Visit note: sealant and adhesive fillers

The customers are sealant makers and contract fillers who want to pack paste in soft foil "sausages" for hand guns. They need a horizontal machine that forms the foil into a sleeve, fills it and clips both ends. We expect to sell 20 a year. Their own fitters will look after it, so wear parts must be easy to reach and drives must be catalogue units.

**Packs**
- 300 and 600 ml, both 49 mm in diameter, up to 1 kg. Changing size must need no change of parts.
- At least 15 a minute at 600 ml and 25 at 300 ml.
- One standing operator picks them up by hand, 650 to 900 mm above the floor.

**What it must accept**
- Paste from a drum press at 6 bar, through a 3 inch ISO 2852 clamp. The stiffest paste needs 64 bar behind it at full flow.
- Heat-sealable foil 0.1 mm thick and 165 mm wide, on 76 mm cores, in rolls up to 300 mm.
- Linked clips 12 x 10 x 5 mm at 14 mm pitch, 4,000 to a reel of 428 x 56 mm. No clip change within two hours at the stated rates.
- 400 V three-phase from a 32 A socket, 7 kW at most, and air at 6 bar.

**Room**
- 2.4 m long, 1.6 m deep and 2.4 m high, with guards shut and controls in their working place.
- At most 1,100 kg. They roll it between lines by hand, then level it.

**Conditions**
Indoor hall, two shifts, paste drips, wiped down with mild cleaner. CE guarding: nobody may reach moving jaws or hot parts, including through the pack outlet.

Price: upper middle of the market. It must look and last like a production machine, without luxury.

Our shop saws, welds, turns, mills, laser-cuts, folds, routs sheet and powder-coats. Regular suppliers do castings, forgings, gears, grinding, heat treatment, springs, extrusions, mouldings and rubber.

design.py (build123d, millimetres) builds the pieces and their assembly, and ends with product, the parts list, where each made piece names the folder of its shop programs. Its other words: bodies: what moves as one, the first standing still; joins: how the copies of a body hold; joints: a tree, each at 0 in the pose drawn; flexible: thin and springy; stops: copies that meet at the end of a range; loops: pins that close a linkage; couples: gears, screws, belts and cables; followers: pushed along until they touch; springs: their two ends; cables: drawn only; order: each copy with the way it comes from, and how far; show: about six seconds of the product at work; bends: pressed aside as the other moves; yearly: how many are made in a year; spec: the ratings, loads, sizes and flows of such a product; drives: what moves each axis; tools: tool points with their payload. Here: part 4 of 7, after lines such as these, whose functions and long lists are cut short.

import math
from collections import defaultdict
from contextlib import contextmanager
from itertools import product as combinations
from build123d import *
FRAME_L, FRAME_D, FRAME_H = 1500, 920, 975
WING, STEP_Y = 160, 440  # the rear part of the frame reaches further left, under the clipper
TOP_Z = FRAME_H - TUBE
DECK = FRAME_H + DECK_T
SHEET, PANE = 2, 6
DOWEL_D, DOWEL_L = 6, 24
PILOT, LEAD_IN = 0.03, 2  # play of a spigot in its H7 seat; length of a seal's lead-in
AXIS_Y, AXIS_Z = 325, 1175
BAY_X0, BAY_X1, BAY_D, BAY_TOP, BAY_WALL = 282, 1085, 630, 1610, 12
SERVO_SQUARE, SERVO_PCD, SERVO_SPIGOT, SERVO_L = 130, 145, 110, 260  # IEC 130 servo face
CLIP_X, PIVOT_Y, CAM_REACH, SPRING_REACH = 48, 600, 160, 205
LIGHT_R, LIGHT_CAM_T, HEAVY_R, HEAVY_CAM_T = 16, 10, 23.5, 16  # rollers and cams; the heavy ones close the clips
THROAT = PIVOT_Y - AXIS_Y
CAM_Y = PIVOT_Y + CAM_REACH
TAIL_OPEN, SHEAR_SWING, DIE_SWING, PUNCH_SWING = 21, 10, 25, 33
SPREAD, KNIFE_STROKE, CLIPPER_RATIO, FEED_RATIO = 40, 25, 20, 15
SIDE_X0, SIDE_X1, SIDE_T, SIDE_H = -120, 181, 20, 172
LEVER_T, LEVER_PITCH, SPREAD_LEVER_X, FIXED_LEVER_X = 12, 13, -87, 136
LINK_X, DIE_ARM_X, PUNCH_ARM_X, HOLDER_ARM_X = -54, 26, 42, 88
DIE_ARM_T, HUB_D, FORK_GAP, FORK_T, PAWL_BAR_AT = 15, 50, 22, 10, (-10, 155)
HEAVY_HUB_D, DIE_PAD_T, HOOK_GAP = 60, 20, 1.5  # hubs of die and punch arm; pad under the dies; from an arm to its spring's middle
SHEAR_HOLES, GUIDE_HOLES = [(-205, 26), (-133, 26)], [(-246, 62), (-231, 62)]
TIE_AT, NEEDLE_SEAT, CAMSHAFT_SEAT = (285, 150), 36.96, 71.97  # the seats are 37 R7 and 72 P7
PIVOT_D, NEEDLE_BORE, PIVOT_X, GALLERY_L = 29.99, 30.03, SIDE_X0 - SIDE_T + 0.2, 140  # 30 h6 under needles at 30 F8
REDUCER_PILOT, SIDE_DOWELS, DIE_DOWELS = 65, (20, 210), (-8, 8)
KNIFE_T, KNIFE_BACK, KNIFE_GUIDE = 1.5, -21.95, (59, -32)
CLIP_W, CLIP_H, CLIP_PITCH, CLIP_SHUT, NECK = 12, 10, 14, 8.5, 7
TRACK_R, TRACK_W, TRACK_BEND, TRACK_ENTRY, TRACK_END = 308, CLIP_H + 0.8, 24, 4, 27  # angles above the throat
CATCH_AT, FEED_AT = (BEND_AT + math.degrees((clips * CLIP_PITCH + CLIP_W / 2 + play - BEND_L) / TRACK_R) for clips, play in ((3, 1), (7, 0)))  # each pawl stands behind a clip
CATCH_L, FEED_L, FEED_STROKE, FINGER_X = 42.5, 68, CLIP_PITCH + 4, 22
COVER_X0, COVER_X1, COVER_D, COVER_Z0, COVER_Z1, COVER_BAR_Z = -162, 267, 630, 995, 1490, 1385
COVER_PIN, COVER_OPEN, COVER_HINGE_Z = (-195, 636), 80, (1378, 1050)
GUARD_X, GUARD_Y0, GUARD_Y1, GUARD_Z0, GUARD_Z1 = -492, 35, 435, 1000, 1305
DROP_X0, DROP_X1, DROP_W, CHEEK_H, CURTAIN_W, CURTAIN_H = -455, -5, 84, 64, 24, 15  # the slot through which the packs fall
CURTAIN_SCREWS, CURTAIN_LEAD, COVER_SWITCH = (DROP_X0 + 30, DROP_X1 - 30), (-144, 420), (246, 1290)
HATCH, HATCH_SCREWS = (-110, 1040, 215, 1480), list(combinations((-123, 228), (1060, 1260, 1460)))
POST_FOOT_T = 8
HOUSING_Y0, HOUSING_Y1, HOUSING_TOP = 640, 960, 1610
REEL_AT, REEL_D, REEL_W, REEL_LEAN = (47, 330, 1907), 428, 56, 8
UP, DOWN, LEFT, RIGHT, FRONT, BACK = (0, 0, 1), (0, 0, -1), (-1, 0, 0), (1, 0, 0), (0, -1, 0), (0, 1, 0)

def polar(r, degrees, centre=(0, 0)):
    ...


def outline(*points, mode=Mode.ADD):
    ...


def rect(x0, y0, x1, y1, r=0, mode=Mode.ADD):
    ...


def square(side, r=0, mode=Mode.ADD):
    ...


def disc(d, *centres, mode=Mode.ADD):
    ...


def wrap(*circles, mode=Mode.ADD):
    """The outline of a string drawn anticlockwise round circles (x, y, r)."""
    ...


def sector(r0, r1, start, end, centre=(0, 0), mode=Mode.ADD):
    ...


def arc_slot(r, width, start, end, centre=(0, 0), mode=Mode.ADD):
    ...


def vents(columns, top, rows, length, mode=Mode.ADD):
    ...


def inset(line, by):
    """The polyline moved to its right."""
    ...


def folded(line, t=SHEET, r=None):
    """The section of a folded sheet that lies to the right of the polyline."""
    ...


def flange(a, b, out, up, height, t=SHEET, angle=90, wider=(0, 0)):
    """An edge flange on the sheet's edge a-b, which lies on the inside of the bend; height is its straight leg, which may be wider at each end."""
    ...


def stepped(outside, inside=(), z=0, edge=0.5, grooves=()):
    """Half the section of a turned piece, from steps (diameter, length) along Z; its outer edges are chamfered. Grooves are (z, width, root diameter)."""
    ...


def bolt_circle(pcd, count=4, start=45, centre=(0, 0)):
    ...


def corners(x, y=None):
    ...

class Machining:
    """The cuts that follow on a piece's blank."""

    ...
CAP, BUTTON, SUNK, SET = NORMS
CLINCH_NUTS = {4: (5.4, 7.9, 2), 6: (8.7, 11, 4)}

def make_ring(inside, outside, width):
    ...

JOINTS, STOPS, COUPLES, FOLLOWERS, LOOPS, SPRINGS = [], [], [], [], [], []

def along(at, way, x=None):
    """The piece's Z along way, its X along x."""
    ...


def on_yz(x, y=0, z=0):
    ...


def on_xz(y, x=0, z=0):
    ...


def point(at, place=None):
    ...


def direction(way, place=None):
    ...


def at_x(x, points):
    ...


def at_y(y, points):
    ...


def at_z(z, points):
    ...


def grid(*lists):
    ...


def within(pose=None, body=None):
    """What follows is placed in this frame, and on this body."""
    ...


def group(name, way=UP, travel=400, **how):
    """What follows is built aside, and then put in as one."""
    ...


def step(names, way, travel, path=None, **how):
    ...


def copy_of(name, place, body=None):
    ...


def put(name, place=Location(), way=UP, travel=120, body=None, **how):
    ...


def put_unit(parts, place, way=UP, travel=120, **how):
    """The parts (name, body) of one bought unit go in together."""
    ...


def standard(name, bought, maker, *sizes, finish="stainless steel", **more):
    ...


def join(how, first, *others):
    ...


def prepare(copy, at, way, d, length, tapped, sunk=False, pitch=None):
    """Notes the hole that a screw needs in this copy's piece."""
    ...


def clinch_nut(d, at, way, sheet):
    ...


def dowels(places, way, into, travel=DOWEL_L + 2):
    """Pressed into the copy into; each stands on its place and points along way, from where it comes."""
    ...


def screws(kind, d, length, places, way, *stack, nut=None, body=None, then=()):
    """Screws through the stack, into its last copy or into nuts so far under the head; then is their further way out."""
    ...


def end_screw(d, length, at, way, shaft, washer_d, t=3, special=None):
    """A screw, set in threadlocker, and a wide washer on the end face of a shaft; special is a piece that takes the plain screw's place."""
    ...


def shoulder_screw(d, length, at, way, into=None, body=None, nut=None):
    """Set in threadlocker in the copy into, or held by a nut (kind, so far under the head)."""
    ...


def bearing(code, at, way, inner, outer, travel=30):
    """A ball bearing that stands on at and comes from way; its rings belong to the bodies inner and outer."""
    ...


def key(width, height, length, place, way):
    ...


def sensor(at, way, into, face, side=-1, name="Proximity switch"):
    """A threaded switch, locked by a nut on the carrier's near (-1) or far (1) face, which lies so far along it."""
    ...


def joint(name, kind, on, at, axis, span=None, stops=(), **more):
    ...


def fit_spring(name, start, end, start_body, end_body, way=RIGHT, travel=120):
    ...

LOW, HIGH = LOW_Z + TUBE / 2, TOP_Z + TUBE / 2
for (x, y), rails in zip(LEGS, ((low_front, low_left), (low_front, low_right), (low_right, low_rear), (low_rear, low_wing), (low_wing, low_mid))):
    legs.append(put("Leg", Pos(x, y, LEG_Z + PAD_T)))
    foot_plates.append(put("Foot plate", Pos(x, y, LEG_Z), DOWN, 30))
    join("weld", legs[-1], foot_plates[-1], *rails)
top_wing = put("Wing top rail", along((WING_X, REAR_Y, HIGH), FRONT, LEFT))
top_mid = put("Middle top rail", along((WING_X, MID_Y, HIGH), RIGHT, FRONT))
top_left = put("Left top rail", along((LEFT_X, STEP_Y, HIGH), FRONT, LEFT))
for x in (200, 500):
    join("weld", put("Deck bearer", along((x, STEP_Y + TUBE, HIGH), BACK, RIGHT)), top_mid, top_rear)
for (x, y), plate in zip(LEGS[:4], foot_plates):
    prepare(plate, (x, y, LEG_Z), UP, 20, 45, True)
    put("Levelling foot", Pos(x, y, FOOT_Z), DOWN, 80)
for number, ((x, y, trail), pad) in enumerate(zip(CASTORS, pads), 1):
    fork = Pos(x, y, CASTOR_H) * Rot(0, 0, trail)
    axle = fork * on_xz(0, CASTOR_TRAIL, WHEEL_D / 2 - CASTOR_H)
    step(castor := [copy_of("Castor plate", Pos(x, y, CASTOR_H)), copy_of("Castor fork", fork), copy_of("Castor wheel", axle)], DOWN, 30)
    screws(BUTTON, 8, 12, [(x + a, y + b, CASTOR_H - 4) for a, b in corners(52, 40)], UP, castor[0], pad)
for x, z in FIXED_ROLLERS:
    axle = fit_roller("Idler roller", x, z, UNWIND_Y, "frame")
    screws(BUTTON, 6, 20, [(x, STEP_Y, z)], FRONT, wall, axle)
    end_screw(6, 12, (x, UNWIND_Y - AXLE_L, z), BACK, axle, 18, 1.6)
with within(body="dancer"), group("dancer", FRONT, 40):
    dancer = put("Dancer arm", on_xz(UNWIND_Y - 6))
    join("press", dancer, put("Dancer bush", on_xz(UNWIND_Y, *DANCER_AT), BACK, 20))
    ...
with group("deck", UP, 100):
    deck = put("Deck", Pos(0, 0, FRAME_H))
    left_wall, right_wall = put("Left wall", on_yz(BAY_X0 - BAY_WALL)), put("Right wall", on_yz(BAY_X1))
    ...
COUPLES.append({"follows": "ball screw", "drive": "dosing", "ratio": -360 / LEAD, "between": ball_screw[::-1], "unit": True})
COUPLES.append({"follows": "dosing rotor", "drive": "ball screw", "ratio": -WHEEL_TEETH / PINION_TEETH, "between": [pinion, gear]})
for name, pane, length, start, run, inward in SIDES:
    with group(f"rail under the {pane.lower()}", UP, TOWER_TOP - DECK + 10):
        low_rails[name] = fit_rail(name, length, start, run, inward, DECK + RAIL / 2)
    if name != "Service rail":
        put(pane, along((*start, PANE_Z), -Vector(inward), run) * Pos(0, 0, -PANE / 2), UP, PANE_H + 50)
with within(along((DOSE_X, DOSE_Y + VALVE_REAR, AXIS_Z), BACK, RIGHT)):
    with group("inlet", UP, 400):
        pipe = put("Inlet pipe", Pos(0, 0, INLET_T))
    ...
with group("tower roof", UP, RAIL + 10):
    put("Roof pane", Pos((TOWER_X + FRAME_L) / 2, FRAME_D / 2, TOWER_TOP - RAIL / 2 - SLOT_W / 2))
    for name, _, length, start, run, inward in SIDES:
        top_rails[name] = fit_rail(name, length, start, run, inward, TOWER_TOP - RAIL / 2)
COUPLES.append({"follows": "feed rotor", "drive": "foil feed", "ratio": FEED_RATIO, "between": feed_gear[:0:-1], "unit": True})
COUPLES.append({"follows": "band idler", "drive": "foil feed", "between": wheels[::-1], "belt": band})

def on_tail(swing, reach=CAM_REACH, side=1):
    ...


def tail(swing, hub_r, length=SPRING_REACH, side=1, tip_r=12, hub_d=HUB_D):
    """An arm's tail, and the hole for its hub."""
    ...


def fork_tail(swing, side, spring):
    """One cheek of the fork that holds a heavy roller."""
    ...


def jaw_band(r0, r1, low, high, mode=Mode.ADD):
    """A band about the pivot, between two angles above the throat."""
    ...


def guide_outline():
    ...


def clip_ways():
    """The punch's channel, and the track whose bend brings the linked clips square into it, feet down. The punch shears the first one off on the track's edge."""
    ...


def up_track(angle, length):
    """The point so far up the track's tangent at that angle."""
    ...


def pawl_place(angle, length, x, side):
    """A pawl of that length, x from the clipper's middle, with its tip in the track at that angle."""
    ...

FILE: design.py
def make_die_fork():
    with BuildPart() as part:
        with BuildSketch():
            fork_tail(DIE_SWING, -1, True)
        extrude(amount=FORK_T)
        cuts = Machining(part, "Die fork")
        cuts.hole(17, FORK_T + 0.2, (*on_tail(DIE_SWING, side=-1), FORK_T), fit=True)
        cuts.fixing_holes()
    return part.part


def make_die_shim():
    # Sets how tightly the clips close: 1 thick for foil of 0.1, with a leaf more for thinner foil
    with BuildPart() as part:
        with BuildSketch():
            rect(-25, -DIE_PAD_T, 25, DIE_ARM_T)
        extrude(amount=1)
        cuts = Machining(part, "Die shim")
        cuts.hole(DOWEL_D + 0.5, 1.2, *grid(DIE_DOWELS, (DIE_ARM_T / 2,), (1,)))
        cuts.fixing_holes()
    return part.part


def make_die_seat():
    with BuildPart() as part:
        with BuildSketch():
            rect(-25, -21, 25, 21, 3)
        extrude(amount=18)
        with BuildSketch(Plane.XY.offset(16)):
            rect(-12.05, -22, 12.05, 22)
        extrude(amount=2, mode=Mode.SUBTRACT)
        cuts = Machining(part, "Die seat")
        cuts.hole(DOWEL_D, 16.2, *grid(DIE_DOWELS, (CLIP_X - 1 - DIE_ARM_X - DIE_ARM_T / 2,), (0,)), way=UP, fit=True)
        cuts.fixing_holes()
    return part.part


def make_die():
    # The deeper saddle rolls the clip's legs in
    with BuildPart() as part:
        with BuildSketch():
            rect(-12, -24, 12, 0, 1)
            disc(NECK, mode=Mode.SUBTRACT)
        extrude(amount=10)
        with BuildSketch():
            disc(CLIP_W + 1, (0, 2))
        extrude(amount=6, mode=Mode.SUBTRACT)
        Machining(part, "Die").fixing_holes()
    return part.part


def make_knife():
    # Its edge slices at 20 degrees through the neck, which the guides' notches hold. Its back slides on the die seat, and it has 0.75 of room on each side
    with BuildPart() as part:
        with BuildSketch():
            outline((-290, KNIFE_BACK), (-222, KNIFE_BACK, 2), (-222, -27, 1), (-206, -27, 2), (-206, -7, 2), (-232, 6.5, 3), KNIFE_EDGE[0], KNIFE_EDGE[1])
        extrude(amount=KNIFE_T)
        with BuildSketch(Plane((*KNIFE_EDGE[0], 0), x_dir=(math.sin(math.radians(20)), -math.cos(math.radians(20)), 0), z_dir=(-math.cos(math.radians(20)), -math.sin(math.radians(20)), 0)).offset(-30)):
            outline((0, 0), (5.2, 3), (-6, 3), (-6, 0))
        extrude(amount=90, mode=Mode.SUBTRACT)
        Machining(part, "Knife").fixing_holes()
    return part.part


def make_knife_carrier():
    face = CLIP_X + KNIFE_T / 2
    with BuildPart() as part:
        with BuildSketch():
            outline((face, -72, 3), (70, -72, 3), (70, -22, 6), (61, -7, 3), (face, -7, 2))
        extrude(amount=16)
        cuts = Machining(part, "Knife carrier")
        cuts.hole(10, 16.2, (*KNIFE_GUIDE, 16), fit=True)
        cuts.fixing_holes()
    return part.part


def make_knife_guide():
    # Takes the knife's tilting moment off the cylinder's rod
    with BuildPart() as part:
        revolve(stepped([(10.015, 5.9), (8.5, 4.2), (10.015, 89.9)]), Axis.Z)  # m6; the set screw's tip stands in the groove
    return part.part


def make_knife_bush():
    with BuildPart() as part:
        revolve(stepped([(14.04, 30)], 10.05, edge=0.3), Axis.Z)  # s6 outside; the bore as pressed in
    return part.part


def make_knife_bracket():
    with BuildPart() as part:
        with BuildSketch():
            outline((DIE_ARM_X + DIE_ARM_T, -86), (76, -86, 8), (76, -19, 8), (DIE_ARM_X + DIE_ARM_T, -19))
            disc(12, (59, -63), mode=Mode.SUBTRACT)
        extrude(amount=12)
        cuts = Machining(part, "Knife bracket")
        cuts.hole(14, 12.2, (*KNIFE_GUIDE, 12), fit=True)
        cuts.fixing_holes()
    return part.part


def make_knife_cylinder():
    with BuildPart() as part:
        with BuildSketch():
            rect(-15, -22, 15, 22, 6)
        extrude(amount=8)
        revolve(stepped([(29, 84)], edge=2), Axis.Z)
        with BuildSketch(Plane.XY.offset(20)):
            disc(25.2)
        extrude(amount=35, mode=Mode.SUBTRACT)
        with BuildSketch():
            disc(10.2)
        extrude(amount=20, mode=Mode.SUBTRACT)
        Machining(part, "Knife cylinder").fixing_holes()
    return part.part


def make_knife_rod():
    with BuildPart() as part:
        revolve(stepped([(8, 12), (10, 77), (25, 10)], z=-44, edge=0.3), Axis.Z)
    return part.part


def make_holder_arm():
    with BuildPart() as part:
        with BuildSketch():
            outline((-256, 51, 5), (-108, 51, 12), (-20, -20), (20, 20), (-95, 92, 30), (-256, 80, 8))
            disc(72)
            tail(DIE_SWING, 30)
        extrude(amount=LEVER_T)
        Machining(part, "Holder arm").fixing_holes()
    return part.part


def make_holder_block():
    with BuildPart() as part:
        with BuildSketch():
            rect(-255, 51, -222, 73, 4)
        extrude(amount=HOLDER_ARM_X - CLIP_X - 14.5)
        Machining(part, "Holder block").fixing_holes()
    return part.part


def make_right_clip_guide():
    with BuildPart() as part:
        with BuildSketch():
            guide_outline()
            disc(NECK, (-THROAT, 0), mode=Mode.SUBTRACT)
        extrude(amount=10)
        with BuildSketch(Plane.XY.offset(4)):
            clip_ways()
        extrude(amount=6, mode=Mode.SUBTRACT)
        Machining(part, "Right clip guide").fixing_holes()
    return part.part


def make_left_clip_guide():
    with BuildPart() as part:
        with BuildSketch():
            guide_outline()
            disc(NECK, (-THROAT, 0), mode=Mode.SUBTRACT)
        extrude(amount=-10)
        with BuildSketch(Plane.XY.offset(-4)):
            clip_ways()
        extrude(amount=-6, mode=Mode.SUBTRACT)
        Machining(part, "Left clip guide").fixing_holes()
    return part.part


def make_guide_spacer():
    # Parts the two clip guides; the knife runs into its slot
    with BuildPart() as part:
        with BuildSketch():
            guide_outline()
            outline((-298, -5), (-250, -5), (-250, 8), (-298, 8, 2), mode=Mode.SUBTRACT)
        extrude(amount=3)
        Machining(part, "Guide spacer").fixing_holes()
    return part.part


def make_guide_cover():
    # The feed pawl rides on its tail, clear of the clips, and drops through the window only for the last 18 of the holder's swing
    with BuildPart() as part:
        with BuildSketch():
            guide_outline()
            jaw_band(TRACK_R - 6, TRACK_R + 6, TRACK_END - 1, FEED_AT + DIE_SWING + 1.5)
            disc(13, (-THROAT, 0), mode=Mode.SUBTRACT)
            for angle, length in ((CATCH_AT, 8), (FEED_AT, FEED_STROKE + 3.5)):
                jaw_band(TRACK_R - 4.3, TRACK_R + 4.3, angle - 0.4, angle + math.degrees(length / TRACK_R), Mode.SUBTRACT)
        extrude(amount=3)
        Machining(part, "Guide cover").fixing_holes()
    return part.part


def make_clip_pawl():
    # Lets the linked clips down and stops them going back; lifted by 2, it bears 360 MPa
    with BuildPart() as part:
        with BuildSketch(Plane.XZ):
            folded([(0, 0.5), (CATCH_L - 5.5, 0.5), (CATCH_L, -5)], 0.5, 2)
        extrude(amount=3.5, both=True)
    return part.part


def make_feed_pawl():
    # Stands still, and so pushes the linked clips on by one as the holder opens; lifted by 5.5 on to the cover, it bears 270 MPa
    with BuildPart() as part:
        with BuildSketch(Plane.XZ):
            folded([(0, 0.5), (FEED_L - 13, 0.5), (FEED_L, -12.5)], 0.5, 2)
        extrude(amount=3.5, both=True)
        Machining(part, "Feed pawl").fixing_holes()
    return part.part


def make_pawl_finger():
    with BuildPart() as part:
        with BuildSketch():
            wrap((*up_track(FEED_AT + DIE_SWING, FEED_L - 7.5), 9), (*polar(304, 113), 14))
            wrap((*polar(304, 113), 14), (*PAWL_BAR_AT, 16))
            disc(16.2, PAWL_BAR_AT, mode=Mode.SUBTRACT)
        extrude(amount=6)
        Machining(part, "Pawl finger").fixing_holes()
    return part.part


def make_punch_arm():
    with BuildPart() as part:
        with BuildSketch() as crank:
            outline((*polar(281, 162.6), 2), (-212, 82, 80), polar(45, 237), (28, 66), (-170, 132, 60), (*polar(281, 152.5), 4))
            disc(90)
            fork_tail(PUNCH_SWING, 1, True)
            fillet(crank.vertices().sort_by_distance((10, 72, 0))[0], 80)  # the crotch between jaw and tail
        extrude(amount=LEVER_T)
        cuts = Machining(part, "Punch arm")
        cuts.hole(17, LEVER_T + 0.2, (*on_tail(PUNCH_SWING), LEVER_T), fit=True)
        cuts.hole(8, LEVER_T + 0.2, *at_z(LEVER_T, PUNCH_BOLTS), fit=True)
        cuts.fixing_holes()
    return part.part


def make_punch_fork():
    with BuildPart() as part:
        with BuildSketch():
            fork_tail(PUNCH_SWING, 1, False)
        extrude(amount=FORK_T)
        cuts = Machining(part, "Punch fork")
        cuts.hole(17, FORK_T + 0.2, (*on_tail(PUNCH_SWING), FORK_T), fit=True)
        cuts.fixing_holes()
    return part.part


def make_punch():
    # The channel backs its shank, which runs out into the foot without a notch. The drive's torque limit falls with the cam's angle, and stops a jam at 7 kN a punch
    with BuildPart() as part:
        with BuildSketch():
            jaw_band(THROAT - CLIP_W / 2, THROAT + CLIP_W / 2, 0.4, 27)
            outline(polar(272, 180 - 14.4), polar(272, 180 - 27), polar(254, 180 - 27), (*polar(254, 180 - 20), 8))
            disc(CLIP_W - 1, (-THROAT, CLIP_SHUT - 10), mode=Mode.SUBTRACT)
        extrude(amount=5)
        cuts = Machining(part, "Punch")
        cuts.hole(8, 5.2, *at_z(5, PUNCH_BOLTS), fit=True)
    return part.part


def make_shear_spring():
    with BuildPart() as part:
        revolve(stepped([(20, 2 * SHEAR_GAP)], 16, edge=0), Axis.Z)
    return part.part


def make_arm_spring():
    with BuildPart() as part:
        revolve(stepped([(25, ARM_SPRING_L)], 20, edge=0), Axis.Z)
    return part.part


def make_holder_spring():
    # Of thicker wire, since the holder is the slowest arm to stop
    with BuildPart() as part:
        revolve(stepped([(25, ARM_SPRING_L)], 19, edge=0), Axis.Z)
    return part.part


def make_clipper_reducer():
    with BuildPart() as part:
        with BuildSketch():
            square(140, 12)
        extrude(amount=15)
        revolve(stepped([(128, 140)]), Axis.Z)
        revolve(stepped([(REDUCER_PILOT - PILOT, 2.5)], 56, z=-2.5), Axis.Z)
        with BuildSketch(Plane.XY.offset(125)):
            square(SERVO_SQUARE, 10)
        extrude(amount=15)
        with BuildSketch():
            disc(60.4)
        extrude(amount=140, mode=Mode.SUBTRACT)
        with BuildSketch(Plane.XY.offset(53.8)):
            disc(100.4)
        extrude(amount=28.4, mode=Mode.SUBTRACT)
        with BuildSketch(Plane.XY.offset(135)):
            disc(SERVO_SPIGOT + 0.05)
        extrude(amount=5, mode=Mode.SUBTRACT)
        Machining(part, "Clipper reducer").fixing_holes()
    return part.part


def make_clipper_reducer_output():
    with BuildPart() as part:
        revolve(stepped([(60, 53), (100, 19.8)], [(35.04, 52), (0, 8.8), (20.2, 12)], z=1), Axis.Z)
        with BuildSketch():
            rect(0, -5.02, 20.8, 5.02)
        extrude(amount=52, mode=Mode.SUBTRACT)
    return part.part


def make_clipper_reducer_input():
    with BuildPart() as part:
        revolve(stepped([(20, 12), (100, 8), (60, 26)], [(0, 20), (24.02, 26)], z=62), Axis.Z)
        with BuildSketch(Plane.XY.offset(82)):
            rect(0, -4.02, 15.3, 4.02)
        extrude(amount=28, mode=Mode.SUBTRACT)
    return part.part


SHEAR_LUG = polar(8, SHEAR_SWING - 90, on_tail(SHEAR_SWING, 235))
BASE_DOWELS = grid((SIDE_X0 - SIDE_T / 2, SIDE_X1 + SIDE_T / 2), [PIVOT_Y + u for u in SIDE_DOWELS])
SHEAR_SPRING_AT = on_tail(0, 235)
SHEAR_GAP = SHEAR_SPRING_AT[1] - 8 - 9
ARM_SPRING_L = math.dist(on_tail(0, SPRING_REACH), (TIE_AT[0], -TIE_AT[1])) - 14 - 8
PUNCH_BOLTS = [polar(269, 180 - a) for a in (20.5, 24.5)]
KNIFE_EDGE = [(-245, 6.5), (-290, 6.5 - 45 * math.tan(math.radians(20)))]
arms, cams, rollers, spreaders, spring_faces, grease_holes = {}, {}, {}, {}, {}, []


def flat(x, t, side, u=0):
    """A plate from x to x + t; for the lower side it is turned over."""
    return Pos(u, 0, x) if side > 0 else Pos(u, 0, x + t) * Rot(180, 0, 0)


def fit_spacer(length, end):
    put(f"Cam spacer {length}", Pos(CAM_REACH, 0, end - length), DOWN, end + 150, "camshaft")


def fit_cam(name, arm, x, side, spacer):
    cams[arm] = put(name, flat(x, LIGHT_CAM_T, side, CAM_REACH), DOWN, x + 150, "camshaft")
    fit_spacer(spacer, x)


def fit_ring(name, x):
    put(name, Pos(0, 0, x + 0.02), DOWN, x + 250)


def light_roller(name, face, out):
    """A ball bearing on a stud."""
    with within(along(face, (0, 0, out))):
        put(standard("Shim 12x18", "shim ring DIN 988 12 x 18 x 1.5", make_ring, 12, 18, 1.5, finish="steel", grams=1.6), way=UP, travel=10)
        rollers[name] = bearing("6201", (0, 0, 1.5), UP, name, name)[1]
        screws(SUNK, 6, 20, [(0, 0, -LEVER_T)], UP, arms[name], put("Roller stud", way=UP, travel=15))


def heavy_roller(name, swing, side, face, fork, cam):
    """A track roller on a pin through both cheeks. Its cam lies between them, and goes on together with the arm."""
    at, outward = on_tail(swing, side=side), Vector(*on_tail(swing, 1, side))
    gap = min(face, face + side * FORK_GAP)
    rollers[name] = put("Track roller", Pos(*at, gap + 0.5), outward, 110)
    put("Roller pin", Pos(*at, gap - (LEVER_T if side > 0 else FORK_T - 1)), DOWN, 50)
    cheek, middle = fork if side > 0 else arms[name], Vector(*at, gap + FORK_GAP + FORK_T / 2)
    prepare(cheek, middle + outward * 30, -outward, 5, 25, True)
    screws(SET, 5, 10, [middle + outward * 18.5], -outward, cheek)  # set in threadlocker
    with within(Rot(0, 0, side * swing), "camshaft"):
        cams[name] = put(cam, flat(gap + 2, HEAVY_CAM_T, side, CAM_REACH), (0, -side, 0), 150)


@contextmanager
def arm(name, piece, x, swing, side, out, hub=28, t=LEVER_T, place=None, heavy=None):
    """An arm, swung open, with its welded hub and its roller on the side out; what follows is fitted to it.
    The hub's bearing seat, and the roller pin's holes in both cheeks, are bored and reamed in line after welding."""
    with within(Rot(0, 0, -side * swing), name), group(name, DOWN, x + 290):
        arms[name], face, way = put(piece, place or Pos(0, 0, x)), x + t * (out > 0), (0, 0, out)
        start, width = x if out > 0 else x + t - hub, 20 if heavy else 12
        sleeve = put(f"Arm hub {hub}", Pos(0, 0, start), way, 20)
        join("weld", arms[name], sleeve)
        if heavy == "Die":
            join("weld", arms[name], put("Die pad", Pos(0, 0, x + t), UP, 20))  # clamped flush with the arm's upper edge, and welded on its other three sides
        if heavy:
            fork = put(f"{heavy} fork", Pos(0, 0, face + FORK_GAP if out > 0 else face - FORK_GAP - FORK_T), way, 50)
            join("weld", sleeve, fork)  # both cheeks have a fillet of 7 all round the hub
        join("press", sleeve, put(f"Needle bearing {width}", Pos(0, 0, start + 0.5), DOWN, 25), put(f"Needle bearing {width}", Pos(0, 0, start + hub - width - 0.5), UP, 25))
        if heavy:
            heavy_roller(name, swing, side, face, fork, f"{heavy} cam")
        else:
            light_roller(name, (*on_tail(swing, side=side), face), out)
        if "arm" in name:
            spring_faces[name] = x if side > 0 else face - FORK_GAP - FORK_T
            shoulder_screw(8, 8, (*on_tail(swing, SPRING_REACH, side), spring_faces[name] - 8), UP, arms[name] if side > 0 else fork)
        yield arms[name]
    grease_holes.append(start + min(hub / 2, 25))
    joint(name, "hinge", "frame", (0, 0, start + hub / 2), (0, 0, side), (0, swing))


def fit_shear(name, x, side, roller_side, inward):
    holes, way = [(u, side * v) for u, v in SHEAR_HOLES], (0, 0, inward)
    with arm(name, "Shear lever", x, SHEAR_SWING, side, roller_side, place=flat(x, LEVER_T, side)) as lever:
        back, face, stack = x + LEVER_T * (inward < 0), x + LEVER_T * (inward > 0), [lever]
        if side < 0:
            stack.append(put("Shear shim", flat(min(face, face + 6 * inward), 6, side), way, 20))
            face += 6 * inward
        if inward > 0:
            body = name.replace("moving shear", "spreader")
            carrier, holder = spreaders[body] = put_unit([("Spreader cylinder", name), ("Spreader yoke", body)], Pos(-169, side * 26, face), UP, 20)
            joint(body, "slide", name, (-169, side * 26, face + 60), UP, (0, SPREAD), [(carrier, holder)] * 2)
            face += 90
        else:
            body = name
            carrier = holder = put("Shear spacer", along((-219, 26 * side - 26, face - 53), RIGHT, BACK), DOWN, 20)
            face -= 53
        screws(BUTTON, 8, 25 if side > 0 else 30, at_z(back, holes), way, *stack, carrier)
        blade = put("Shear blade", flat(min(face, face + 5 * inward), 5, side), way, 20, body)
        screws(BUTTON, 8, 16, at_z(face + 5 * inward, holes), (0, 0, -inward), blade, holder, body=body)


with within(on_yz(0, PIVOT_Y, AXIS_Z)):
    with group("clipper", BACK, 450):
        right_side = put("Right side plate", Pos(0, 0, SIDE_X1 + SIDE_T))
        sensor((195, -110, SIDE_X1 + 17), DOWN, right_side, 17, 1)
        with within(Pos(CAM_REACH, 0, SIDE_X1 + SIDE_T)):
            reducer = put_unit([("Clipper reducer", "frame"), ("Clipper reducer output", "camshaft"), ("Clipper reducer input", "clipper rotor")], Location(), UP, 20)
            screws(SUNK, 10, 35, at_z(-SIDE_T, corners(56)), UP, right_side, reducer[0])
            step(clipper_motor := [copy_of("Servo stator", along((0, 0, 140), DOWN, BACK)), copy_of("Servo rotor", along((0, 0, 140), DOWN, RIGHT), "clipper rotor")], UP, 70)
            screws(CAP, 8, 25, at_z(154, bolt_circle(SERVO_PCD)), DOWN, clipper_motor[0], reducer[0])
            with within(body="camshaft"), group("camshaft", DOWN, 90):
                camshaft = put("Camshaft", Pos(0, 0, SIDE_X0 - 17 - SIDE_X1 - SIDE_T))
                join("press", right_side, bearing("6207", (0, 0, -SIDE_T), UP, "camshaft", "frame", 80)[1])
                key(10, 8, 200, Pos(12.5, 0, -200 - SIDE_T), RIGHT)
                key(10, 8, 40, Pos(12.5, 0, 5), RIGHT)
            joint("camshaft", "hinge", "frame", (0, 0, -160), UP)
            joint("clipper rotor", "hinge", "frame", (0, 0, 200), UP)
        pivot = put("Pivot shaft", Pos(0, 0, PIVOT_X), DOWN, 30)
        end_screw(12, 25, (0, 0, SIDE_X1 + SIDE_T), DOWN, pivot, 46, 5, special="Grease screw")
        fit_spacer(8.5, SIDE_X1)
        fit_ring("Pivot ring", SIDE_X1 - 4)
        fit_cam("Shear cam", "lower fixed shear", 162.5, -1, 28)
        fit_shear("lower fixed shear", FIXED_LEVER_X + LEVER_PITCH, -1, 1, -1)
        fit_ring("Thrust washer", FIXED_LEVER_X + LEVER_T)
        fit_shear("upper fixed shear", FIXED_LEVER_X, 1, -1, -1)
        fit_cam("Shear cam", "upper fixed shear", 124.5, 1, 13)
        fit_ring("Pivot ring", HOLDER_ARM_X + 28)
        fit_cam("Holder cam", "holder arm", 101.5, 1, 29.5)
        with arm("holder arm", "Holder arm", HOLDER_ARM_X, DIE_SWING, 1, 1) as holder_arm:
            layers = [put(name, Pos(0, 0, CLIP_X + x), DOWN, 20) for name, x in (("Holder block", 14.5), ("Guide cover", 11.5), ("Right clip guide", 1.5), ("Guide spacer", -1.5), ("Left clip guide", -1.5), ("Guide cover", -14.5))]
            screws(CAP, 5, 65, at_z(CLIP_X - 14.5, GUIDE_HOLES), UP, *layers[::-1], holder_arm)
            screws(CAP, 4, 35, at_z(CLIP_X - 14.5, [polar(TRACK_R + 12, 180 - a) for a in (3, 24)]), UP, *layers[:0:-1], nut=29)
            for side, cover in ((1, layers[1]), (-1, layers[5])):
                join("weld", cover, put("Clip pawl", pawl_place(CATCH_AT, CATCH_L, 14.5, side), (0, 0, side), 10))  # two laser spots at its tail, clear of where it bends
        fit_ring("Thrust washer", HOLDER_ARM_X - 1)
        with arm("punch arm", "Punch arm", PUNCH_ARM_X, PUNCH_SWING, 1, 1, 45, heavy="Punch"):
            pass
        fit_spacer(34, 56)
        with within(Rot(0, 0, -PUNCH_SWING), "punch arm"):
            for x, side in ((PUNCH_ARM_X + LEVER_T, 1), (PUNCH_ARM_X - 5, -1)):
                put("Punch", Pos(0, 0, x), (0, 0, side), 30, turn={"at": point((0, 0, 0)), "axis": direction(UP), "angle": -20})
            for at in at_z(PUNCH_ARM_X - 5, PUNCH_BOLTS):
                shoulder_screw(8, 20, at, UP, nut=("Locking nut", 22))
        fit_ring("Thrust washer", PUNCH_ARM_X - 1)
        with arm("die arm", "Die arm", DIE_ARM_X, DIE_SWING, -1, -1, 74, DIE_ARM_T, heavy="Die") as die_arm:
            dowels([(u - THROAT, -53, DIE_ARM_X + DIE_ARM_T / 2) for u in DIE_DOWELS], BACK, die_arm)
            die_shim = put("Die shim", along((-THROAT, -41, DIE_ARM_X + DIE_ARM_T), BACK, RIGHT), BACK, 20)
            with group("dies", BACK, 20):
                die_seat = put("Die seat", along((-THROAT, -40, CLIP_X - 1), BACK, RIGHT))
                for side in (-1, 1):
                    die = put("Die", along((-THROAT, 0, CLIP_X + 11.6 * side), (0, 0, -side), (-side, 0, 0)), BACK, 20)
                    screws(SUNK, 5, 25, [(-THROAT, -40, CLIP_X + 6.6 * side)], BACK, die_seat, die)
            screws(CAP, 6, 30, grid((-THROAT - 18, -THROAT + 18), (-22,), (DIE_ARM_X + DIE_ARM_T / 2,)), FRONT, die_seat, die_shim, die_arm)
            with group("knife unit", path=[(60, 0, 0), (0, 0, 60)]):
                knife_bracket = put("Knife bracket", along((-174, 0, 0), LEFT, UP))
                join("press", knife_bracket, put("Knife bush", along((-186, *KNIFE_GUIDE[::-1]), RIGHT), RIGHT, 20))
                knife_drive = put_unit([("Knife cylinder", "die arm"), ("Knife rod", "knife")], along((-174, -63, 59), RIGHT, UP), RIGHT, 60)
                screws(BUTTON, 4, 20, grid((-186,), (-81, -45), (66,)), RIGHT, knife_bracket, knife_drive[0])
                with within(body="knife"):
                    carrier = put("Knife carrier", along((-206, 0, 0), LEFT, UP), LEFT, 20)
                    prepare(carrier, (-206, -63, 59), LEFT, 8, 12, True)
                    join("press", carrier, put("Knife guide", along((-222, *KNIFE_GUIDE[::-1]), RIGHT), LEFT, 105))
                    screws(SET, 4, 6, [(-214, KNIFE_GUIDE[1], KNIFE_GUIDE[0] + 10.25)], DOWN, carrier)  # locks the guide
                    screws(BUTTON, 4, 8, grid((-214,), (-12, -22), (CLIP_X - KNIFE_T / 2,)), UP, put("Knife", Pos(0, 0, CLIP_X - KNIFE_T / 2), DOWN, 10), carrier)
            screws(CAP, 6, 30, grid((-180,), (-49, -77), (DIE_ARM_X,)), UP, die_arm, knife_bracket)
            joint("knife", "slide", "die arm", (-160, -63, 59), LEFT, (0, KNIFE_STROKE), [knife_drive] * 2)
        fit_spacer(39, 6)
        fit_ring("Thrust washer", LINK_X + 20)
        with group("link", DOWN, 120):
            link = put("Shaft link", Pos(0, 0, LINK_X))
            join("press", link, put_unit([("Link bearing", "frame"), ("Link bearing ring", "camshaft")], Pos(CAM_REACH, 0, LINK_X), DOWN, 30)[0])
            prepare(link, nipple := (CAM_REACH + 44, 0, LINK_X + 10), LEFT, 6, 6, True)
            put("Grease nipple", along(nipple, RIGHT), RIGHT, 10)
        with within(body="camshaft"):
            key(10, 8, 63, Pos(CAM_REACH + 12.5, 0, SIDE_X0), RIGHT)
        fit_spacer(8.5, LINK_X - 1)
        fit_ring("Thrust washer", LINK_X - 1)
        fit_ring("Pivot ring", LINK_X - 5)
        fit_cam("Shear cam", "upper moving shear", -73.5, 1, 28)
        fit_shear("upper moving shear", SPREAD_LEVER_X, 1, 1, 1)
        fit_ring("Thrust washer", SPREAD_LEVER_X - 1)
        fit_shear("lower moving shear", SPREAD_LEVER_X - LEVER_PITCH, -1, -1, 1)
        fit_cam("Shear cam", "lower moving shear", -111.5, -1, 8.5)
        fit_ring("Pivot ring", SIDE_X0)
        with group("left side", DOWN, 40):
            left_side = put("Left side plate", Pos(0, 0, SIDE_X0 - SIDE_T))
            bearing("6207", (CAM_REACH, 0, SIDE_X0 - 17), UP, "camshaft", "frame")
            for at in at_z(SIDE_X0, bolt_circle(84, 2, 90, (CAM_REACH, 0))):
                end_screw(6, 12, at, DOWN, left_side, 18, 1.6)  # keeps the outer ring, with 0.6 of float
        end_screw(12, 25, (0, 0, SIDE_X0 - SIDE_T), UP, pivot, 46, 5, special="Grease screw")
        with within(body="camshaft"):
            end_screw(12, 25, (CAM_REACH, 0, SIDE_X0 - 17), UP, camshaft, 46, 5, special="End screw")
        tie_bars = {at: put("Tie bar", Pos(*at, SIDE_X0), RIGHT, 40) for at in ((TIE_AT[0], -TIE_AT[1]), TIE_AT)}
        with group("clip feed", path=[(*polar(20, 40), 0), (0, 150, 0)]):
            tie_bars[PAWL_BAR_AT] = put("Tie bar", Pos(*PAWL_BAR_AT, SIDE_X0))
            fingers = {side: put("Pawl finger", Pos(0, 0, CLIP_X + (FINGER_X - 3) * side - 3), (0, 0, side), 180) for side in (-1, 1)}
            join("weld", tie_bars[PAWL_BAR_AT], *fingers.values())
        for at, bar in tie_bars.items():
            screws(CAP, 8, 35, [(*at, SIDE_X0 - SIDE_T)], UP, left_side, bar)
            screws(CAP, 8, 35, [(*at, SIDE_X1 + SIDE_T)], DOWN, right_side, bar)
        feed_pawls = []
        for side, cover in ((1, layers[1]), (-1, layers[5])):
            with within(pawl_place(FEED_AT + DIE_SWING, FEED_L, FINGER_X, side)):
                feed_pawls.append([put("Feed pawl", way=UP, travel=20), cover])
                screws(BUTTON, 3, 6, [(4, 0, 0.5), (11, 0, 0.5)], DOWN, feed_pawls[-1][0], fingers[side])
        for pair, x in (("fixed shear", FIXED_LEVER_X + LEVER_T + 0.5), ("moving shear", SPREAD_LEVER_X - 0.5)):
            fit_spring("Shear spring", (SHEAR_SPRING_AT[0], -SHEAR_GAP, x), (SHEAR_SPRING_AT[0], SHEAR_GAP, x), "lower " + pair, "upper " + pair)
        for name, side in (("holder arm", 1), ("punch arm", 1), ("die arm", -1)):
            eye, anchor = Vector(*on_tail(0, SPRING_REACH, side), spring_faces[name] - HOOK_GAP), Vector(TIE_AT[0], -side * TIE_AT[1], spring_faces[name] - HOOK_GAP)
            fit_spring("Holder spring" if name == "holder arm" else "Arm spring", eye + (anchor - eye).normalized() * 14, anchor - (anchor - eye).normalized() * 8, name, "frame")
        with within(on_yz(0, PIVOT_Y, AXIS_Z).inverse()):
            clipper_base = put("Clipper base", Pos(0, 0, DECK), DOWN, 20)
            dowels(at_z(DECK + 32, BASE_DOWELS), DOWN, clipper_base, 40)
            for plate, x in ((left_side, SIDE_X0 - SIDE_T / 2), (right_side, SIDE_X1 + SIDE_T / 2)):
                screws(SUNK, 10, 35, grid((x,), (580, 720, 850), (DECK,)), UP, clipper_base, plate)
screws(CAP, 8, 35, at_z(DECK + 20, grid((-50, 110), (543, 830))), DOWN, clipper_base, deck)
COUPLES.append({"follows": "clipper rotor", "drive": "camshaft", "ratio": CLIPPER_RATIO, "between": reducer[:0:-1], "unit": True})
FOLLOWERS.extend({"joint": name, "between": [rollers[name], cams[name]], "toward": -1} for name in arms)


# ---------------------------------------------------------------- rear housing, reels, clipper cover and outlet


def make_housing_shell():
    with BuildPart() as part:
        with BuildSketch(Plane.YZ.offset(COVER_X0 + SHEET)):
            folded([(HOUSING_Y0, 1440), (HOUSING_Y0, HOUSING_TOP), (HOUSING_Y1, HOUSING_TOP), (HOUSING_Y1, DECK), (FRAME_D, DECK)])
        extrude(amount=COVER_X1 - COVER_X0 - 2 * SHEET)
        with BuildSketch(Plane.XZ.offset(-HOUSING_Y0)):
            disc(6, (-127, 1569), (-84, 1569))
        extrude(amount=-SHEET, mode=Mode.SUBTRACT)
        with BuildSketch(Plane.XZ.offset(-HOUSING_Y1)):
            rect(*HATCH, 10)
        extrude(amount=SHEET, mode=Mode.SUBTRACT)
        cuts = Machining(part, "Housing shell")
        cuts.hole(CLINCH_NUTS[6][0], SHEET + 0.2, *at_y(HOUSING_Y1, HATCH_SCREWS), way=FRONT)
        cuts.fixing_holes()
    return part.part


def make_housing_hatch():
    with BuildPart() as part:
        with BuildSketch():
            rect(HATCH[0] - 25, HATCH[1] - 25, HATCH[2] + 25, HATCH[3] + 25, 6)
        extrude(amount=SHEET)
        Machining(part, "Housing hatch").fixing_holes()
    return part.part


def make_post_foot():
    with BuildPart() as part:
        with BuildSketch():
            rect(REEL_AT[0] - 36, 1500, REEL_AT[0] + 36, 1604, 4)
        extrude(amount=POST_FOOT_T)
        Machining(part, "Post foot").fixing_holes()
    return part.part


def make_housing_side():
    with BuildPart() as part:
        with BuildSketch():
            outline((HOUSING_Y0, TOP_Z + 20), (HOUSING_Y1, TOP_Z + 20), (HOUSING_Y1, HOUSING_TOP, 4), (HOUSING_Y0, HOUSING_TOP, 4))
            vents((860,), 1178, 7, 104, mode=Mode.SUBTRACT)
        extrude(amount=SHEET)
        Machining(part, "Housing side").fixing_holes()
    return part.part


def make_housing_end():
    # Straddles the clipper's gearbox
    with BuildPart() as part:
        with BuildSketch():
            outline((HOUSING_Y0, DECK + 4), (CAM_Y - 72, DECK + 4), (CAM_Y - 72, AXIS_Z + 72, 20), (CAM_Y + 72, AXIS_Z + 72, 20), (CAM_Y + 72, DECK + 4), (HOUSING_Y1, DECK + 4), (HOUSING_Y1, HOUSING_TOP, 4), (HOUSING_Y0, HOUSING_TOP, 4))
        extrude(amount=SHEET)
        flange((CAM_Y + 72, DECK + 4, SHEET), (HOUSING_Y1, DECK + 4, SHEET), FRONT, UP, 26)
        Machining(part, "Housing end").fixing_holes()
    return part.part


def make_reel_post():
    with BuildPart() as part:
        with BuildSketch():
            outline((HOUSING_Y0 - POST_FOOT_T, 1504), (HOUSING_Y0 - POST_FOOT_T, 1620, 20), (388, 1938, 20), (REEL_AT[1] + 30, 1938), (REEL_AT[1] + 30, 1876), (604, 1604, 30), (604, 1504, 4))
        extrude(amount=20)
        Machining(part, "Reel post").fixing_holes()
    return part.part


def make_reel_head():
    # Its sides lean, so that the two clip strips run together
    with BuildPart() as part:
        with BuildSketch():
            outline(*((side * (26 + z * math.tan(math.radians(REEL_LEAN))), z, 2) for side, z in ((-1, -36), (1, -36), (1, 44), (-1, 44))))
        extrude(amount=60)
        Machining(part, "Reel head").fixing_holes()
    return part.part


def make_reel_spindle():
    with BuildPart() as part:
        revolve(stepped([(30, 14), (20, REEL_W + 0.4)]), Axis.Z)
        Machining(part, "Reel spindle").fixing_holes()
    return part.part


def make_clip_reel():
    with BuildPart() as part:
        revolve(stepped([(REEL_D, 2), (190, REEL_W - 4), (REEL_D, 2)], 180, edge=0.4), Axis.Z)
        with BuildSketch():
            with PolarLocations(156, 8, start_angle=15):
                RectangleRounded(66, 22, 8)
        extrude(amount=REEL_W, mode=Mode.SUBTRACT)
    return part.part


def make_reel_hub():
    with BuildPart() as part:
        revolve(stepped([(180, REEL_W)], 20.3, edge=1), Axis.Z)
        for z, angle in combinations((0, REEL_W - 6), (0, 90, 180, 270)):
            with BuildSketch(Plane.XY.offset(z)):
                sector(22, 84, angle + 6, angle + 84)
            extrude(amount=6, mode=Mode.SUBTRACT)
    return part.part


def make_reel_brake():
    # Keeps the reel on; the leaning reel's weight drags on it
    with BuildPart() as part:
        with BuildSketch():
            wrap((0, 0, 20), (138, 0, 13))
            wrap((0, 0, 20), (-92, 48, 24))
            wrap((0, 0, 20), (-92, -48, 24))
        extrude(amount=1.5)
        Machining(part, "Reel brake").fixing_holes()
    return part.part


def make_star_knob():
    with BuildPart() as part:
        revolve(stepped([(8, 14), (22, 20), (60, 16)], z=-14, edge=2), Axis.Z)
        with BuildSketch(Plane.XY.offset(20)):
            disc(20, *bolt_circle(68, 6))
        extrude(amount=16, mode=Mode.SUBTRACT)
    return part.part

def make_clipper_cover():
    with BuildPart() as part:
        with BuildSketch(Plane.XY.offset(COVER_Z1)):
            rect(COVER_X0 + 4, 4, COVER_X1, COVER_D)
            outline((22, 312, 3), (80, 312, 3), (80, 500, 20), (108, 560, 90), (108, COVER_D + 10), (50, COVER_D + 10), (48, 565, 60), (22, 520, 10), mode=Mode.SUBTRACT)
        extrude(amount=-SHEET)
        flange((COVER_X0 + 5, 4, COVER_Z1 - SHEET), (COVER_X1, 4, COVER_Z1 - SHEET), FRONT, DOWN, COVER_Z1 - COVER_Z0 - 4, wider=(5, 0))
        flange((COVER_X0 + 4, 5, COVER_Z1 - SHEET), (COVER_X0 + 4, COVER_D, COVER_Z1 - SHEET), LEFT, DOWN, COVER_Z1 - COVER_Z0 - 4, wider=(2.3, 0))
        with BuildSketch(Plane.XZ):
            vents((-46, 131), 1338, 15, 144)
        extrude(amount=-SHEET, mode=Mode.SUBTRACT)
        with BuildSketch(Plane.YZ.offset(COVER_X0)):  # the pack's way out, open to the bottom edge
            outline((200, COVER_Z0), (AXIS_Y + 75, COVER_Z0), (AXIS_Y + 75, AXIS_Z + 60, 15), (200, AXIS_Z + 60, 15))
            rect(GUARD_Y0, COVER_Z0, GUARD_Y1, GUARD_Z0)
        extrude(amount=SHEET, mode=Mode.SUBTRACT)
        Machining(part, "Clipper cover").fixing_holes()
    return part.part


def make_front_cover_bar():
    with BuildPart() as part:
        with BuildSketch():
            rect(-13, 0, 13, 10)
        extrude(amount=405)
        Machining(part, "Front cover bar").fixing_holes()
    return part.part


def make_side_cover_bar():
    with BuildPart() as part:
        with BuildSketch():
            rect(-13, -10, 13, 0)
        extrude(amount=624)
        Machining(part, "Side cover bar").fixing_holes()
    return part.part


def make_cover_stile():
    # Ties the two hinges together
    with BuildPart() as part:
        with BuildSketch():
            rect(0, -44, 8, 0)
        extrude(amount=COVER_BAR_Z - 13 - COVER_HINGE_Z[1] + 10)
        Machining(part, "Cover stile").fixing_holes()
    return part.part


def make_hinge_post():
    # Stiffens the housing's side behind the hinges
    with BuildPart() as part:
        with BuildSketch():
            rect(0, 0, 12, 50)
        extrude(amount=HOUSING_TOP - DECK - 8)
        Machining(part, "Hinge post").fixing_holes()
    return part.part


def make_post_backing():
    # Spreads the reel post's load
    with BuildPart() as part:
        with BuildSketch():
            rect(-70, 1500, 260, 1605, 4)
        extrude(amount=8)
        Machining(part, "Post backing").fixing_holes()
    return part.part


def make_outlet_guard():
    with BuildPart() as part:
        with BuildSketch(Plane.YZ.offset(GUARD_X)):
            folded(GUARD_LINE)
        extrude(amount=COVER_X0 - GUARD_X)
        with BuildSketch(Plane.XZ.offset(-GUARD_Y0)):
            vents((-397, -260), 1247, 11, 104)
        extrude(amount=-SHEET, mode=Mode.SUBTRACT)
    return part.part


def make_guard_end():
    with BuildPart() as part:
        with BuildSketch():
            outline(*((*p, SHEET * (p[1] > GUARD_Z0)) for p in inset(GUARD_LINE, SHEET)))
        extrude(amount=SHEET)
        Machining(part, "Guard end").fixing_holes()
    return part.part


def drop_cheek(side):
    """A floor's edge along the slot, folded up into a funnel, and the holes of the clinch nuts that hold the light curtain."""
    y = AXIS_Y + side * (DROP_W / 2 + 2 * SHEET)
    flange((DROP_X0, y, GUARD_Z0), (DROP_X1, y, GUARD_Z0), (0, -side, 0), UP, CHEEK_H, angle=105)
    with BuildSketch(Plane.XY.offset(GUARD_Z0)) as holes:
        disc(CLINCH_NUTS[4][0], *curtain_screws(side))
    extrude(holes.sketch, -SHEET, mode=Mode.SUBTRACT)


def curtain_screws(side):
    return grid(CURTAIN_SCREWS, (AXIS_Y + side * (DROP_W / 2 + CURTAIN_W - 6),))


def make_front_floor():
    # Shuts cover and guard from below, in front of the slot
    edge, inside = AXIS_Y - DROP_W / 2 - 2 * SHEET, COVER_X0 + SHEET
    with BuildPart() as part:
        with BuildSketch(Plane.XY.offset(GUARD_Z0)):
            outline((GUARD_X, GUARD_Y0), (inside, GUARD_Y0), (inside, SHEET), (DROP_X1, SHEET), (DROP_X1, edge), (DROP_X0 - 3, edge), (DROP_X0 - 3, 2 * AXIS_Y - edge), (GUARD_X, 2 * AXIS_Y - edge))
        extrude(amount=-SHEET)
        drop_cheek(-1)
    return part.part


def make_rear_floor():
    # Shuts them behind the slot, and laps over the deck
    edge, inside = AXIS_Y + DROP_W / 2 + 2 * SHEET, COVER_X0 + SHEET
    with BuildPart() as part:
        with BuildSketch(Plane.XY.offset(GUARD_Z0)):
            outline((GUARD_X, edge), (DROP_X1, edge), (DROP_X1, STEP_Y + 60, 6), (inside, STEP_Y + 60), (inside, GUARD_Y1), (GUARD_X, GUARD_Y1))
            disc(16, CURTAIN_LEAD, mode=Mode.SUBTRACT)
        extrude(amount=-SHEET)
        drop_cheek(1)
    return part.part


def make_light_curtain():
    with BuildPart() as part:
        with BuildSketch():
            rect(DROP_X0, -CURTAIN_W / 2, DROP_X1, CURTAIN_W / 2, 2)
        extrude(amount=-CURTAIN_H)
        Machining(part, "Light curtain").fixing_holes()
    return part.part


def make_tail_chute():
    # Slides the pack's tail off the deck's edge, and shields the die arm
    with BuildPart() as part:
        with BuildSketch(Plane.XZ.offset(-200)):
            folded([(-SHEET, HIGH - 20), (-SHEET, 1015), (15, 1062)])
        extrude(amount=200 - GUARD_Y1)
        Machining(part, "Tail chute").fixing_holes()
    return part.part


def make_switch_block():
    # Holds the cover's safety switch at the handle's edge
    with BuildPart() as part:
        with BuildSketch():
            rect(-40, 0, 0, 12)
        extrude(amount=40)
        Machining(part, "Switch block").fixing_holes()
    return part.part


def make_pack_deflector():
    # Turns a thrown pack down into the tray
    with BuildPart() as part:
        with BuildSketch():
            rect(200, 1015, 400, 1230, 12)
        extrude(amount=5)
        Machining(part, "Pack deflector").fixing_holes()
    return part.part


def make_tray():
    with BuildPart() as part:
        with BuildSketch(Plane.YZ):
            folded([(TRAY_LINE[0][0], TRAY_LINE[0][1] + TRAY_LIP), *TRAY_LINE])  # the lip keeps packs from rolling off
        extrude(amount=435)
        Machining(part, "Tray").fixing_holes()
    return part.part


def make_tray_end():
    with BuildPart() as part:
        with BuildSketch():
            outline((*TRAY_LINE[0], SHEET), (*TRAY_LINE[1], SHEET), TRAY_LINE[2], (357, 877, 5), (281, 834, 10), (190, 832, 5))
        extrude(amount=SHEET)
    return part.part


def make_tray_gusset():
    # Leans on the leg
    with BuildPart() as part:
        front, knee, back, _ = inset(TRAY_LINE, SHEET)
        with BuildSketch():
            outline(front, knee, back, (STEP_Y, 700), (STEP_Y - 20, 700, 6), (front[0], front[1] - 5, 2))
        extrude(amount=3)
    return part.part


def make_cover_lug():
    # Its slot limits the swing
    with BuildPart() as part:
        with BuildSketch():
            hinge_lug(-1)
            arc_slot(16, 8, 180, 180 + COVER_OPEN, mode=Mode.SUBTRACT)
        extrude(amount=14)
        cuts = Machining(part, "Cover lug")
        cuts.hole(10, 14.2, (0, 0, 14), fit=True)
        cuts.fixing_holes()
    return part.part


def make_housing_lug():
    with BuildPart() as part:
        with BuildSketch():
            hinge_lug(1)
        extrude(amount=20)
        cuts = Machining(part, "Housing lug")
        cuts.hole(8, 20.2, (-16, 0, 20))
        cuts.hole(10, 20.2, (0, 0, 20), fit=True)
        cuts.fixing_holes()
    return part.part


def make_stop_pin():
    with BuildPart() as part:
        revolve(stepped([(8, 30)], 5), Axis.Z)
    return part.part


def make_friction_washer():
    with BuildPart() as part:
        revolve(stepped([(22, 2.1)], 10.1, edge=0), Axis.Z)
    return part.part


def hinge_lug(side):
    reach = COVER_X0 - COVER_PIN[0]
    outline((reach, 62 * side, 1), (reach, 8 * side, 1), (4, -24 * side, 14), (-24, -24 * side, 20), (-24, 24 * side, 24), (14, 62 * side, 10))


GUARD_LINE = [(GUARD_Y0, GUARD_Z0), (GUARD_Y0, GUARD_Z1), (GUARD_Y1, GUARD_Z1), (GUARD_Y1, GUARD_Z0)]
TRAY_LINE = [(190, 766), (322, 772), (STEP_Y - SHEET, 877), (STEP_Y - SHEET, 955)]
TRAY_LIP = 25
screws(BUTTON, 5, 8, at_x(-SHEET, grid((240, 380), (HIGH,))), RIGHT, put("Tail chute", way=LEFT, travel=40), top_left)
with group("tray", LEFT, 450):
    tray = put("Tray", Pos(-440, 0, 0))
    join("weld", tray, put("Tray end", on_yz(-440), UP, 20), put("Tray gusset", on_yz(-120), DOWN, 20))
screws(BUTTON, 5, 8, at_y(STEP_Y - SHEET, grid((-135, -80, -30), (HIGH,))), BACK, tray, top_mid)

with group("rear housing", UP, 700):
    shell = put("Housing shell")
    for at in at_y(HOUSING_Y1 - SHEET, HATCH_SCREWS):
        clinch_nut(6, at, FRONT, shell)
    housing_side, housing_end = put("Housing side", on_yz(COVER_X0), LEFT, 20), put("Housing end", on_yz(COVER_X1 - SHEET), RIGHT, 20)
    join("weld", shell, housing_side, housing_end)
    hinge_post = put("Hinge post", Pos(COVER_X0 + SHEET, HOUSING_Y0 + SHEET + 1, DECK + 2), DOWN, 20)
    screws(BUTTON, 5, 12, [(COVER_X0, HOUSING_Y0 + 28, DECK + 18)], RIGHT, housing_side, hinge_post)
    fixed_lugs, stop_pins = [], []
    for z in COVER_HINGE_Z:
        fixed_lugs.append(put("Housing lug", Pos(*COVER_PIN, z - 22), LEFT, 20))
        stop_pins.append(put("Stop pin", Pos(COVER_PIN[0] - 16, COVER_PIN[1], z - 20), UP, 30))
        join("press", fixed_lugs[-1], stop_pins[-1])
        screws(BUTTON, 6, 25, grid((COVER_X0 + SHEET + 12,), (COVER_PIN[1] + 22, COVER_PIN[1] + 46), (z - 12,)), LEFT, hinge_post, housing_side, fixed_lugs[-1])
    post_foot, backing = put("Post foot", on_xz(HOUSING_Y0), FRONT, 20), put("Post backing", on_xz(HOUSING_Y0 + SHEET + 8), BACK, 20)
    screws(BUTTON, 6, 20, grid((REEL_AT[0] - 24, REEL_AT[0] + 24), (HOUSING_Y0 - POST_FOOT_T,), (1514, 1590)), BACK, post_foot, shell, backing)
    reel_post = put("Reel post", on_yz(REEL_AT[0] - 10), FRONT, 20)
    screws(CAP, 8, 35, grid((REEL_AT[0],), (HOUSING_Y0 + SHEET + 8,), (1520, 1585)), FRONT, backing, shell, post_foot, reel_post)
screws(BUTTON, 5, 8, grid((COVER_X0,), (670, 735, 800), (HIGH,)), RIGHT, housing_side, top_wing)
screws(BUTTON, 5, 8, grid((COVER_X1 + 16,), (850, 900), (DECK + SHEET,)), DOWN, housing_end, deck)
hatch = put("Housing hatch", on_xz(HOUSING_Y1 + SHEET), BACK, 20)
for at in at_y(HOUSING_Y1 + SHEET, HATCH_SCREWS):
    prepare(hatch, at, FRONT, 6, 12, False)
screws(BUTTON, 6, 12, at_y(HOUSING_Y1 + SHEET, HATCH_SCREWS), FRONT)
with group("cover switch", LEFT, 20):
    switch_block = put("Switch block", Pos(BAY_X0 - BAY_WALL, 20, COVER_SWITCH[1] - 20))
    sensor((COVER_SWITCH[0], 40, COVER_SWITCH[1]), FRONT, switch_block, 8)
screws(SUNK, 5, 25, grid((BAY_X0,), (26,), (COVER_SWITCH[1] - 12, COVER_SWITCH[1] + 12)), LEFT, left_wall, switch_block)

friction = [put("Friction washer", Pos(*COVER_PIN, z - 2.05), UP, 20) for z in COVER_HINGE_Z]
